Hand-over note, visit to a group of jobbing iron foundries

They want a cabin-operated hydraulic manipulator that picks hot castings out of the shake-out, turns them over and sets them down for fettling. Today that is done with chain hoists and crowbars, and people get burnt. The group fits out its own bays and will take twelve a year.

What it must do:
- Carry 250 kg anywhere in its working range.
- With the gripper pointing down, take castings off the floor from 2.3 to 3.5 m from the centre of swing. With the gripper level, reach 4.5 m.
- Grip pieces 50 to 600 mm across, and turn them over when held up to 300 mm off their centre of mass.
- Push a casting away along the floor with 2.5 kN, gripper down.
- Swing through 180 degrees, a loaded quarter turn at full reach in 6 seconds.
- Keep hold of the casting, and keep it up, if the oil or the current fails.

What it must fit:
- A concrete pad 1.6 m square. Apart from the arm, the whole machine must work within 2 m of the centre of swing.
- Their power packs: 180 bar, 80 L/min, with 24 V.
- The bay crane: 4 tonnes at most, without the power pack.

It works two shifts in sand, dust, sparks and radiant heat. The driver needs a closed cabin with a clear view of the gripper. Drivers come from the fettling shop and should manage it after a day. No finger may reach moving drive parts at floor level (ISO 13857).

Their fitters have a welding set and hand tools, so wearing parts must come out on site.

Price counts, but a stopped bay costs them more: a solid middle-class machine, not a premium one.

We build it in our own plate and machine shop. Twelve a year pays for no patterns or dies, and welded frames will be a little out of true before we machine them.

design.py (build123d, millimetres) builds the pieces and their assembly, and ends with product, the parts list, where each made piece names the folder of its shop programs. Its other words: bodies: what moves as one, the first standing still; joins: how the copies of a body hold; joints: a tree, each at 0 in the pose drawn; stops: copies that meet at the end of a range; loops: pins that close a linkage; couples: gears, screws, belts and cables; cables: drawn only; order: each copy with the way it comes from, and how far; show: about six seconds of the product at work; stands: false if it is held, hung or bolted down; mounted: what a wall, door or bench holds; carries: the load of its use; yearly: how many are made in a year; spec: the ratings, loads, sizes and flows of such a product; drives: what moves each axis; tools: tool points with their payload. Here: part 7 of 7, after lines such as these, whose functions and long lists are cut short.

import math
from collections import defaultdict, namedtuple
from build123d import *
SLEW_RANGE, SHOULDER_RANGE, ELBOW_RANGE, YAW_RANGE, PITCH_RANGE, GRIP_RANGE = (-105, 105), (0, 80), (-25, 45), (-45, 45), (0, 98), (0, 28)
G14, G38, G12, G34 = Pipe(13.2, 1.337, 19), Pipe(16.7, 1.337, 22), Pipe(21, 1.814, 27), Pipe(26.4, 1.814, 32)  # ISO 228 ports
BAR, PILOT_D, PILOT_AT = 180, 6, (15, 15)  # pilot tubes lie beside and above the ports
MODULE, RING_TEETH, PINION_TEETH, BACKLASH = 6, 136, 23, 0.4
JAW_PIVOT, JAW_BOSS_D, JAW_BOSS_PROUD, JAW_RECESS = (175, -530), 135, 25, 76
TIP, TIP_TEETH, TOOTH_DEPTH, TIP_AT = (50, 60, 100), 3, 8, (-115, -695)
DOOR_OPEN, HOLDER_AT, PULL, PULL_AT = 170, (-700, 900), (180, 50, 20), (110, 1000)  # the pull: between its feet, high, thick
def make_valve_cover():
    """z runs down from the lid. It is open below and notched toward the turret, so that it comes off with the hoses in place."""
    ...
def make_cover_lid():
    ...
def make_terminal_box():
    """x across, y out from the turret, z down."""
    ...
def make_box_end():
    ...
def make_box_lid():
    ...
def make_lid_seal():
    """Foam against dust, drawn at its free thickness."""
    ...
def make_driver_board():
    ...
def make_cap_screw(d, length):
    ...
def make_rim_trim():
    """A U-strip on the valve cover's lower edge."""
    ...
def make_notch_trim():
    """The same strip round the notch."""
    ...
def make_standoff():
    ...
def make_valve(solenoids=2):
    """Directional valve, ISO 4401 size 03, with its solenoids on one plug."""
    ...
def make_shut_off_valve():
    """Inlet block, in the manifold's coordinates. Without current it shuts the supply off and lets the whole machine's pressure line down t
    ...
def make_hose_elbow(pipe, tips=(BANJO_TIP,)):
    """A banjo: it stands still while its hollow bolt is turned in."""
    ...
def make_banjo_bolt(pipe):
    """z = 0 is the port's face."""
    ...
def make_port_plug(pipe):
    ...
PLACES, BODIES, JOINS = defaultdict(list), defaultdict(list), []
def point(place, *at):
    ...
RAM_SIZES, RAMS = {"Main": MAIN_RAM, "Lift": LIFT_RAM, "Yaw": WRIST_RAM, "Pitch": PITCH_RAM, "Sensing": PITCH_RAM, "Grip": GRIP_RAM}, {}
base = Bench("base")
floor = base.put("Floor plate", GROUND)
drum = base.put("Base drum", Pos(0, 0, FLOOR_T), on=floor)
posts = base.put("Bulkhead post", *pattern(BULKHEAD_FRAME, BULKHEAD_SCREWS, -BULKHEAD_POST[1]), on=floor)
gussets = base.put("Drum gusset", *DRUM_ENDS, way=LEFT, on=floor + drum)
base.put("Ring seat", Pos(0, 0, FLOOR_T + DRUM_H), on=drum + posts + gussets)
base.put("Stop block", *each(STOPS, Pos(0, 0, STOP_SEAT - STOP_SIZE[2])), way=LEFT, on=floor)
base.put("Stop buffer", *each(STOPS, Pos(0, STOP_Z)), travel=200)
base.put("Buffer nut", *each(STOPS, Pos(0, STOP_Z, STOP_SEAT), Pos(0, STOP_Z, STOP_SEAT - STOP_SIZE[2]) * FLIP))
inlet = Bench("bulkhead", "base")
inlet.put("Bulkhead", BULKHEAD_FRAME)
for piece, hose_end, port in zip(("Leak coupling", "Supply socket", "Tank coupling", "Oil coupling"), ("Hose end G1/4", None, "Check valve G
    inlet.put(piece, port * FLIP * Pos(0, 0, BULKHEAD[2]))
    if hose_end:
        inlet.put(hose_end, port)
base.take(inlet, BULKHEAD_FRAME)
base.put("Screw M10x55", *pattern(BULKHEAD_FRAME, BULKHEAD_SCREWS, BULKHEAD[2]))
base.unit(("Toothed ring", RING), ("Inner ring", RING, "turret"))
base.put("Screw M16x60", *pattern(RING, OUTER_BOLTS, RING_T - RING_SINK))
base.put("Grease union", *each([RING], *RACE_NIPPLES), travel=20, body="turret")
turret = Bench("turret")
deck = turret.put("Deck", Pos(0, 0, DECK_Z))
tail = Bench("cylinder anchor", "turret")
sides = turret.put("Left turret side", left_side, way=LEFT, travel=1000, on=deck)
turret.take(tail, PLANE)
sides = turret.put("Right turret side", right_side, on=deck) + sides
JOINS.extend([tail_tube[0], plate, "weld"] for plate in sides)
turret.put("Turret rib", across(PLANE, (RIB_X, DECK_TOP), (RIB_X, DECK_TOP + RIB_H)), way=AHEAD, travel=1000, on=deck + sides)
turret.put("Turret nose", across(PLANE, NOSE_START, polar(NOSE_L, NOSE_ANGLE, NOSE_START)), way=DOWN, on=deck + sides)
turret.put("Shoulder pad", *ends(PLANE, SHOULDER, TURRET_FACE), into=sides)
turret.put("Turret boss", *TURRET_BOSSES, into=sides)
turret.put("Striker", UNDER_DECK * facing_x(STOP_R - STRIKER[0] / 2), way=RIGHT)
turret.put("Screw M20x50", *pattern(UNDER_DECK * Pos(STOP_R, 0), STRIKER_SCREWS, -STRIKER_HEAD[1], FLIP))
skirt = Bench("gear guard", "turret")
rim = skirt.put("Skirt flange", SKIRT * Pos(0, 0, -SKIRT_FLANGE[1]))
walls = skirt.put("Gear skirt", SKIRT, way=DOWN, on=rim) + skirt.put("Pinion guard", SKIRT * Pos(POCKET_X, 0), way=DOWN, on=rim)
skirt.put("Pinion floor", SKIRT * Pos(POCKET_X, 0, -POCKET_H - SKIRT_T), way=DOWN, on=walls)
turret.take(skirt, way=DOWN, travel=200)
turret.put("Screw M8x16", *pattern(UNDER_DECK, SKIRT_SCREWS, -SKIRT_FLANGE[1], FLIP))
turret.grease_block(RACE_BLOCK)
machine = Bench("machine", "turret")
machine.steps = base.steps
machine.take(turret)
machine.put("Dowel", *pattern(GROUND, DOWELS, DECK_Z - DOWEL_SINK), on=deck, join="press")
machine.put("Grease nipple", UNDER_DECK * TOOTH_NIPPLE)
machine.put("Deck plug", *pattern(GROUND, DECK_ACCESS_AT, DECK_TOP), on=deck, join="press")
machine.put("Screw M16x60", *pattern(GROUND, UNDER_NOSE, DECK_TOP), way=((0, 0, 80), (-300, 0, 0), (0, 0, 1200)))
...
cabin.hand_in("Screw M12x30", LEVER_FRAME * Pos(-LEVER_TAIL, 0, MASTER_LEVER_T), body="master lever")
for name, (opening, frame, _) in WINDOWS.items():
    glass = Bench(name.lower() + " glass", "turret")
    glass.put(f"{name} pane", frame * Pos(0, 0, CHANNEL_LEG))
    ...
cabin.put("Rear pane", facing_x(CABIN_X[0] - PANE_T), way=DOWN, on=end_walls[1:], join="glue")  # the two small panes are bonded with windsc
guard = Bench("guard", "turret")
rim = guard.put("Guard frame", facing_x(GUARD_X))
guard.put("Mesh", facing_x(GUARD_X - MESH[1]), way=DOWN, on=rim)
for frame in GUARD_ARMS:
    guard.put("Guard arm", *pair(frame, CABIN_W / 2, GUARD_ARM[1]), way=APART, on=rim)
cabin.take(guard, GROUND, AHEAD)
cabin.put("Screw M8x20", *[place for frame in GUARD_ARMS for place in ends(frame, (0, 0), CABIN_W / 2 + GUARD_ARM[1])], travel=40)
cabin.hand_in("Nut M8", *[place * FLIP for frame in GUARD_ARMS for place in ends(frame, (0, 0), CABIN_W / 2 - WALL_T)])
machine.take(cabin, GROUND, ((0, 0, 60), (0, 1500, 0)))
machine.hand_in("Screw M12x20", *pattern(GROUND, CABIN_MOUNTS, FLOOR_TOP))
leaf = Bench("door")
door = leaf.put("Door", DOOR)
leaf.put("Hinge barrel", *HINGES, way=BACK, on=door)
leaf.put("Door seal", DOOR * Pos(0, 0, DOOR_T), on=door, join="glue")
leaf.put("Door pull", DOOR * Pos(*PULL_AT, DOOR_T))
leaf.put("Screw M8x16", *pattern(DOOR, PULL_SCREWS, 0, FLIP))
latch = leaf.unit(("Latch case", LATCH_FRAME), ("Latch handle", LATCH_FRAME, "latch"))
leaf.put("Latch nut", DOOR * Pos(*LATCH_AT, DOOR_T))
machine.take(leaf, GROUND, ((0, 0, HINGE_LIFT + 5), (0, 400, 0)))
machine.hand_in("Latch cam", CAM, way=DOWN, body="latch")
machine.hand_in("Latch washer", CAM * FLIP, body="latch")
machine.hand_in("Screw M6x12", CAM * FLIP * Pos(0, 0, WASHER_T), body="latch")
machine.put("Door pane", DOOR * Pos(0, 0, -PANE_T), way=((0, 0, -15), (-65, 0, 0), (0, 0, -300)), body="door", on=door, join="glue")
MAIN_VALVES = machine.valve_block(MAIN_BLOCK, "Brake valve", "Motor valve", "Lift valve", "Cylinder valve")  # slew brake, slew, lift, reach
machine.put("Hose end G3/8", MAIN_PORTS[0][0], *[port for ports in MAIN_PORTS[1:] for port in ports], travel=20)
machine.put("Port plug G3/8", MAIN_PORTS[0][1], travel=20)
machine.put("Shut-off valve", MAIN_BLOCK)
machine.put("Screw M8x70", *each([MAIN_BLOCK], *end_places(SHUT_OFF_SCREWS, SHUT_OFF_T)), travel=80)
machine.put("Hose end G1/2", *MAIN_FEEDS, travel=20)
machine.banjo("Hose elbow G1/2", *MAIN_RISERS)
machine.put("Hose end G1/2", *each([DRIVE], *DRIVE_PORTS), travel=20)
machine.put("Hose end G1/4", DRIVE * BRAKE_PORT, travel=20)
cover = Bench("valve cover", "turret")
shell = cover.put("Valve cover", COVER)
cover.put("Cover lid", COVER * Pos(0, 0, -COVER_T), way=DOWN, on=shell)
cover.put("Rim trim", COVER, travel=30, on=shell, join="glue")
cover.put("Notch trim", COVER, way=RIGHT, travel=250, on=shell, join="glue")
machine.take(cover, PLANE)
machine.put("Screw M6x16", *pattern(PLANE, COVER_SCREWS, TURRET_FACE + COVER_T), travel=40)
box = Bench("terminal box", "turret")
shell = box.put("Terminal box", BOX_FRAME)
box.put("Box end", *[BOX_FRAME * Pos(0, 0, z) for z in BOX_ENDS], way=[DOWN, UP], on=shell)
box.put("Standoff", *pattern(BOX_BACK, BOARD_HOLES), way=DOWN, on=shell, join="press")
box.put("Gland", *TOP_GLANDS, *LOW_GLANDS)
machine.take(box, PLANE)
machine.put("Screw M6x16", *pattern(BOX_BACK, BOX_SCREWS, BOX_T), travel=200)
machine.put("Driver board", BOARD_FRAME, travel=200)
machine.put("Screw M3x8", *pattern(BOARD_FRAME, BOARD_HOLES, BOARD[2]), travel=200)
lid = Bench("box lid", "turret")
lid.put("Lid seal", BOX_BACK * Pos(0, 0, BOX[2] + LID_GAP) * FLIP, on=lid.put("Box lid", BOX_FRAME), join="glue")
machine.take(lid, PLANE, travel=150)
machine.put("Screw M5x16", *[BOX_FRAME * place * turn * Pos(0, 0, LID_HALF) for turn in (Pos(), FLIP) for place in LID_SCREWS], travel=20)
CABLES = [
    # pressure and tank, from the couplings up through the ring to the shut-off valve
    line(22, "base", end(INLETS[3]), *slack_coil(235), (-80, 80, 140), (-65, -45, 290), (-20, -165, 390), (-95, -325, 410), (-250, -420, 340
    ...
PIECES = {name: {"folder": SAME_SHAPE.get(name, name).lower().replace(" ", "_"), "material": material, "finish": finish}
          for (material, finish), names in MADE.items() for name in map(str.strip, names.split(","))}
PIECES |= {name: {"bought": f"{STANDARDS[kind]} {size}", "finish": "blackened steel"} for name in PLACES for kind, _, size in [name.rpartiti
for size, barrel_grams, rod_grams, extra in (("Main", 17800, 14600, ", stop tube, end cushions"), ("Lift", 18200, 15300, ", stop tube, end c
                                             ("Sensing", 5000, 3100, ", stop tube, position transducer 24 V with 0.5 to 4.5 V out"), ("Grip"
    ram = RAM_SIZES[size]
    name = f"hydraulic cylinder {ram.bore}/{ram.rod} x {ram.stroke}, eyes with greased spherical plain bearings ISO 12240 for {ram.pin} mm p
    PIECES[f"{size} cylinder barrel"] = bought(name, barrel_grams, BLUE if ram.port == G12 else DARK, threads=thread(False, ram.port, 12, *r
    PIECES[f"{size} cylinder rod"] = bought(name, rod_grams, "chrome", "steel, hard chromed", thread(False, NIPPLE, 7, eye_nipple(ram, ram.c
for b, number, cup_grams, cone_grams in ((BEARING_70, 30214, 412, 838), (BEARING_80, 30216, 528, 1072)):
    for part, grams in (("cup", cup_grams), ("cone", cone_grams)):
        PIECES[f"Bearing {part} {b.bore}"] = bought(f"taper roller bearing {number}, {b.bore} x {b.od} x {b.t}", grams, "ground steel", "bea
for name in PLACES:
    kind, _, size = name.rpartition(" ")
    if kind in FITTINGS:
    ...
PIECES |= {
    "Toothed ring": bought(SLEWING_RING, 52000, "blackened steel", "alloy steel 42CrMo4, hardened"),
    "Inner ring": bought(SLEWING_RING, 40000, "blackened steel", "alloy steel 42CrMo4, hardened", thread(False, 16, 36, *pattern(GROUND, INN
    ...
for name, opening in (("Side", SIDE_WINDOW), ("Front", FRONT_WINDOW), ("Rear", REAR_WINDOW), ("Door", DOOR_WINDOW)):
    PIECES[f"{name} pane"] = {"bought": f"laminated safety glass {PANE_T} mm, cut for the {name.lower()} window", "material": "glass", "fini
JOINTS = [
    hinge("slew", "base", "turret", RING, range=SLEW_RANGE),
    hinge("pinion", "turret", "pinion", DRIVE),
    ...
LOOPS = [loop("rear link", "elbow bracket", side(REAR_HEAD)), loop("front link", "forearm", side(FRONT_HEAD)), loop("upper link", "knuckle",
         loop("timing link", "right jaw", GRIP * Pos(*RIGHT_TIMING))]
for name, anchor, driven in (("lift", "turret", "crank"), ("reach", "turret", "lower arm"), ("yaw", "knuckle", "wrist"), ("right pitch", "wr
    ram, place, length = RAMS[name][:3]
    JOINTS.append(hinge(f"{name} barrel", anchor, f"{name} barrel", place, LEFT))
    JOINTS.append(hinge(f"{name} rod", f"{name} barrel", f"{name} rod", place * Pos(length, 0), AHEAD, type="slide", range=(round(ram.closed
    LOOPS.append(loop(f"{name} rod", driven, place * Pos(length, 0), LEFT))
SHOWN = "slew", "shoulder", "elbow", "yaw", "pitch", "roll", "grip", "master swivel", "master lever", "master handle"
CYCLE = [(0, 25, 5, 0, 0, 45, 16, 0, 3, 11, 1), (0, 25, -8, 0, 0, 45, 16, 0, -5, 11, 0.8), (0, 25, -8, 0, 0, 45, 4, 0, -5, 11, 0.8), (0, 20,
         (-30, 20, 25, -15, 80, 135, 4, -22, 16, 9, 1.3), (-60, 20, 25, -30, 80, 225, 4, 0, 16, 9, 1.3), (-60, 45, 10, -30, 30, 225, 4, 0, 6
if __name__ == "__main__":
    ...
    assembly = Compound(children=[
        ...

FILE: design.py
        *[place * piece for piece in [make_valve()] for place in PLACES["Cylinder valve"]],  # Cylinder valve
        *[place * piece for piece in [make_port_plug(G38)] for place in PLACES["Port plug G3/8"]],  # Port plug G3/8
        *[place * piece for piece in [make_shut_off_valve()] for place in PLACES["Shut-off valve"]],  # Shut-off valve
        *[place * piece for piece in [make_cap_screw(8, 70)] for place in PLACES["Screw M8x70"]],  # Screw M8x70
        *[place * piece for piece in [make_hose_elbow(G12)] for place in PLACES["Hose elbow G1/2"]],  # Hose elbow G1/2
        *[place * piece for piece in [make_banjo_bolt(G12)] for place in PLACES["Banjo bolt G1/2"]],  # Banjo bolt G1/2
        *[place * piece for piece in [make_valve_cover()] for place in PLACES["Valve cover"]],  # Valve cover
        *[place * piece for piece in [make_cover_lid()] for place in PLACES["Cover lid"]],  # Cover lid
        *[place * piece for piece in [make_rim_trim()] for place in PLACES["Rim trim"]],  # Rim trim
        *[place * piece for piece in [make_notch_trim()] for place in PLACES["Notch trim"]],  # Notch trim
        *[place * piece for piece in [make_terminal_box()] for place in PLACES["Terminal box"]],  # Terminal box
        *[place * piece for piece in [make_box_end()] for place in PLACES["Box end"]],  # Box end
        *[place * piece for piece in [make_standoff()] for place in PLACES["Standoff"]],  # Standoff

        *[place * piece for piece in [make_driver_board()] for place in PLACES["Driver board"]],  # Driver board
        *[place * piece for piece in [make_cap_screw(3, 8)] for place in PLACES["Screw M3x8"]],  # Screw M3x8
        *[place * piece for piece in [make_box_lid()] for place in PLACES["Box lid"]],  # Box lid
        *[place * piece for piece in [make_lid_seal()] for place in PLACES["Lid seal"]],  # Lid seal
    ])

product = {
    "name": "Cabin-operated hydraulic foundry manipulator, 250 kg",
    "yearly": 12,
    "pieces": PIECES,
    "bodies": dict(BODIES),
    "joins": JOINS,
    "joints": JOINTS,
    "stops": [{"joint": "door", "at": DOOR_OPEN, "between": [*door, *holder]}, {"joint": "pitch", "at": PITCH_RANGE[0], "between": [*web, *pitch_stop]}],
    "loops": LOOPS,
    "couples": [{"follows": "pinion", "drive": "slew", "ratio": RING_TEETH / PINION_TEETH, "between": ["Pinion-1", "Toothed ring-1"]}],
    # rated: at 160 bar, on the lever that the cylinder has where weight and payload ask most; peak: at 180 bar, on its longest lever; both less 5% for the seals.
    "drives": [
        {"joint": "slew", "by": slew_motor, "rated": 9400, "peak": 10900, "speed": 45, "brake": True},
        {"joint": "shoulder", "by": RAMS["reach"].copies, "rated": 16500, "peak": 24600, "speed": 30, "brake": True},
        {"joint": "elbow", "by": RAMS["lift"].copies, "rated": 26900, "peak": 30300, "speed": 18, "brake": True},
        {"joint": "yaw", "by": RAMS["yaw"].copies, "rated": 2550, "peak": 4250, "speed": 45, "brake": True},
        {"joint": "pitch", "by": RAMS["right pitch"].copies, "rated": 6400, "peak": 7250, "speed": 45, "brake": True},
        {"joint": "roll", "by": roll_motor, "rated": 900, "peak": 1000, "speed": 90, "brake": True},
        {"joint": "grip", "by": RAMS["grip"].copies, "rated": 7100, "peak": 8000, "speed": 16, "brake": True},
    ],
    "tools": [{"on": "Gripper top-1", "at": point(GRIP, 0, JAW_PIVOT[1] + TIP_AT[1], 0), "payload_kg": 250}],
    "carries": [{"on": ["Finger tip-1", "Finger tip-2"], "newtons": 2500}, {"on": ["Seat-1"], "newtons": 1200}],
    # Oil: 180 bar, 80 L/min from a separate power pack, through the couplings of the base and the shut-off valve; the roll housing's leak oil goes back by a line of its own.
    # The pressure and the tank coupling are opposite halves, and a check valve behind the tank coupling lets no oil in.
    # VIN, 24 V 16 A: from the power pack through the supply socket to J12 of the driver board, and its 20 A fuse. Behind that is +24V.
    # AIR, 2.9 A, fuse 4 A: air unit (J9).
    # SENS, 1.4 A, fuse 2 A: lamp, yaw sensor and pitch transducer (J6), joint sensors (J7, J11, J13), link switch (J14), door switch (J8), display (J10), and the regulator of +5V, 0.1 A.
    # Safety chain, two channels: link switch (J14), then stop button, door switch and pedal (J8); one ends on the coil of relay K1, the other on that of K2. No program can bridge it.
    # Back-off key (J8): while it is held, two contacts bridge the link switch alone, and the third tells the display. The controller reads the link switch ahead of its diodes; it then
    # moves only shoulder and elbow, at 3 degrees a second and toward their working range, and drops the relays if the key stays on after the switch has closed again.
    # K1 and K2 lie in series before every solenoid. The controller can only drop them, does so when a sensor leaves its range or its watchdog runs out, and tries each alone for a welded contact.
    # When they drop, the shut-off valve closes and bleeds the pressure line, all valves centre and both brakes close. The stop button's third contact stops the power pack (J8, J12).
    # Behind the relays, 1.2 A a solenoid at most, each on its own switch Q1 to Q16, and each proportional valve with a shunt that regulates its current:
    #   HOLD, fuse 4 A: shut-off valve J1, slew brake J2.  MAIN, fuse 5 A: slew J3, lift J4, reach J5.
    #   WRIST1, fuse 4 A: yaw, pitch.  WRIST2, fuse 4 A: roll, grip; both by the multicore of 16 x 0.34 mm2 from J6 and the junction box.
    #   OPEN: the solenoid that opens the jaws has a core of its own, which a high-side switch joins to WRIST2 only while the rocker asks for it; no single chafed core opens them.
    #   The returns of roll and grip, which have no sensor, are read back: one that is low while its switch is off drops the relays.
    # Inputs, each with pull-down, filter and clamp: rear link sensor (reach) J7, crank sensor (lift) J13, slew encoder J11, yaw sensor and pitch transducer J6.
    # The display reads the master arm's three potentiometers, the handle's four rockers and the back-off key, and sends them by RS-485 to J10. Roll and grip are steered by eye.
    "cables": CABLES,
    "order": machine.steps,
    "show": [{"move": dict(zip(SHOWN, pose)), "seconds": seconds} for *pose, seconds in CYCLE],
    "stands": False,
    "mounted": ["Floor plate-1"],
    "spec": {
        "grams": 3_000_000,
        "volts": 24,
        "loads": [{"in": name, "bar": BAR} for name in ("Manifold-1", "Manifold-2")],
        "flows": [{"of": "hydraulic oil", "bar": BAR, "in": point(feed, 0, 0, -12), "out": point(port, 0, 0, -12), "bore": 4} for feed, port in zip(GRIP_FEEDS, SHAFT_PORTS)],  # to the jaws, through the roll shaft
    },
}
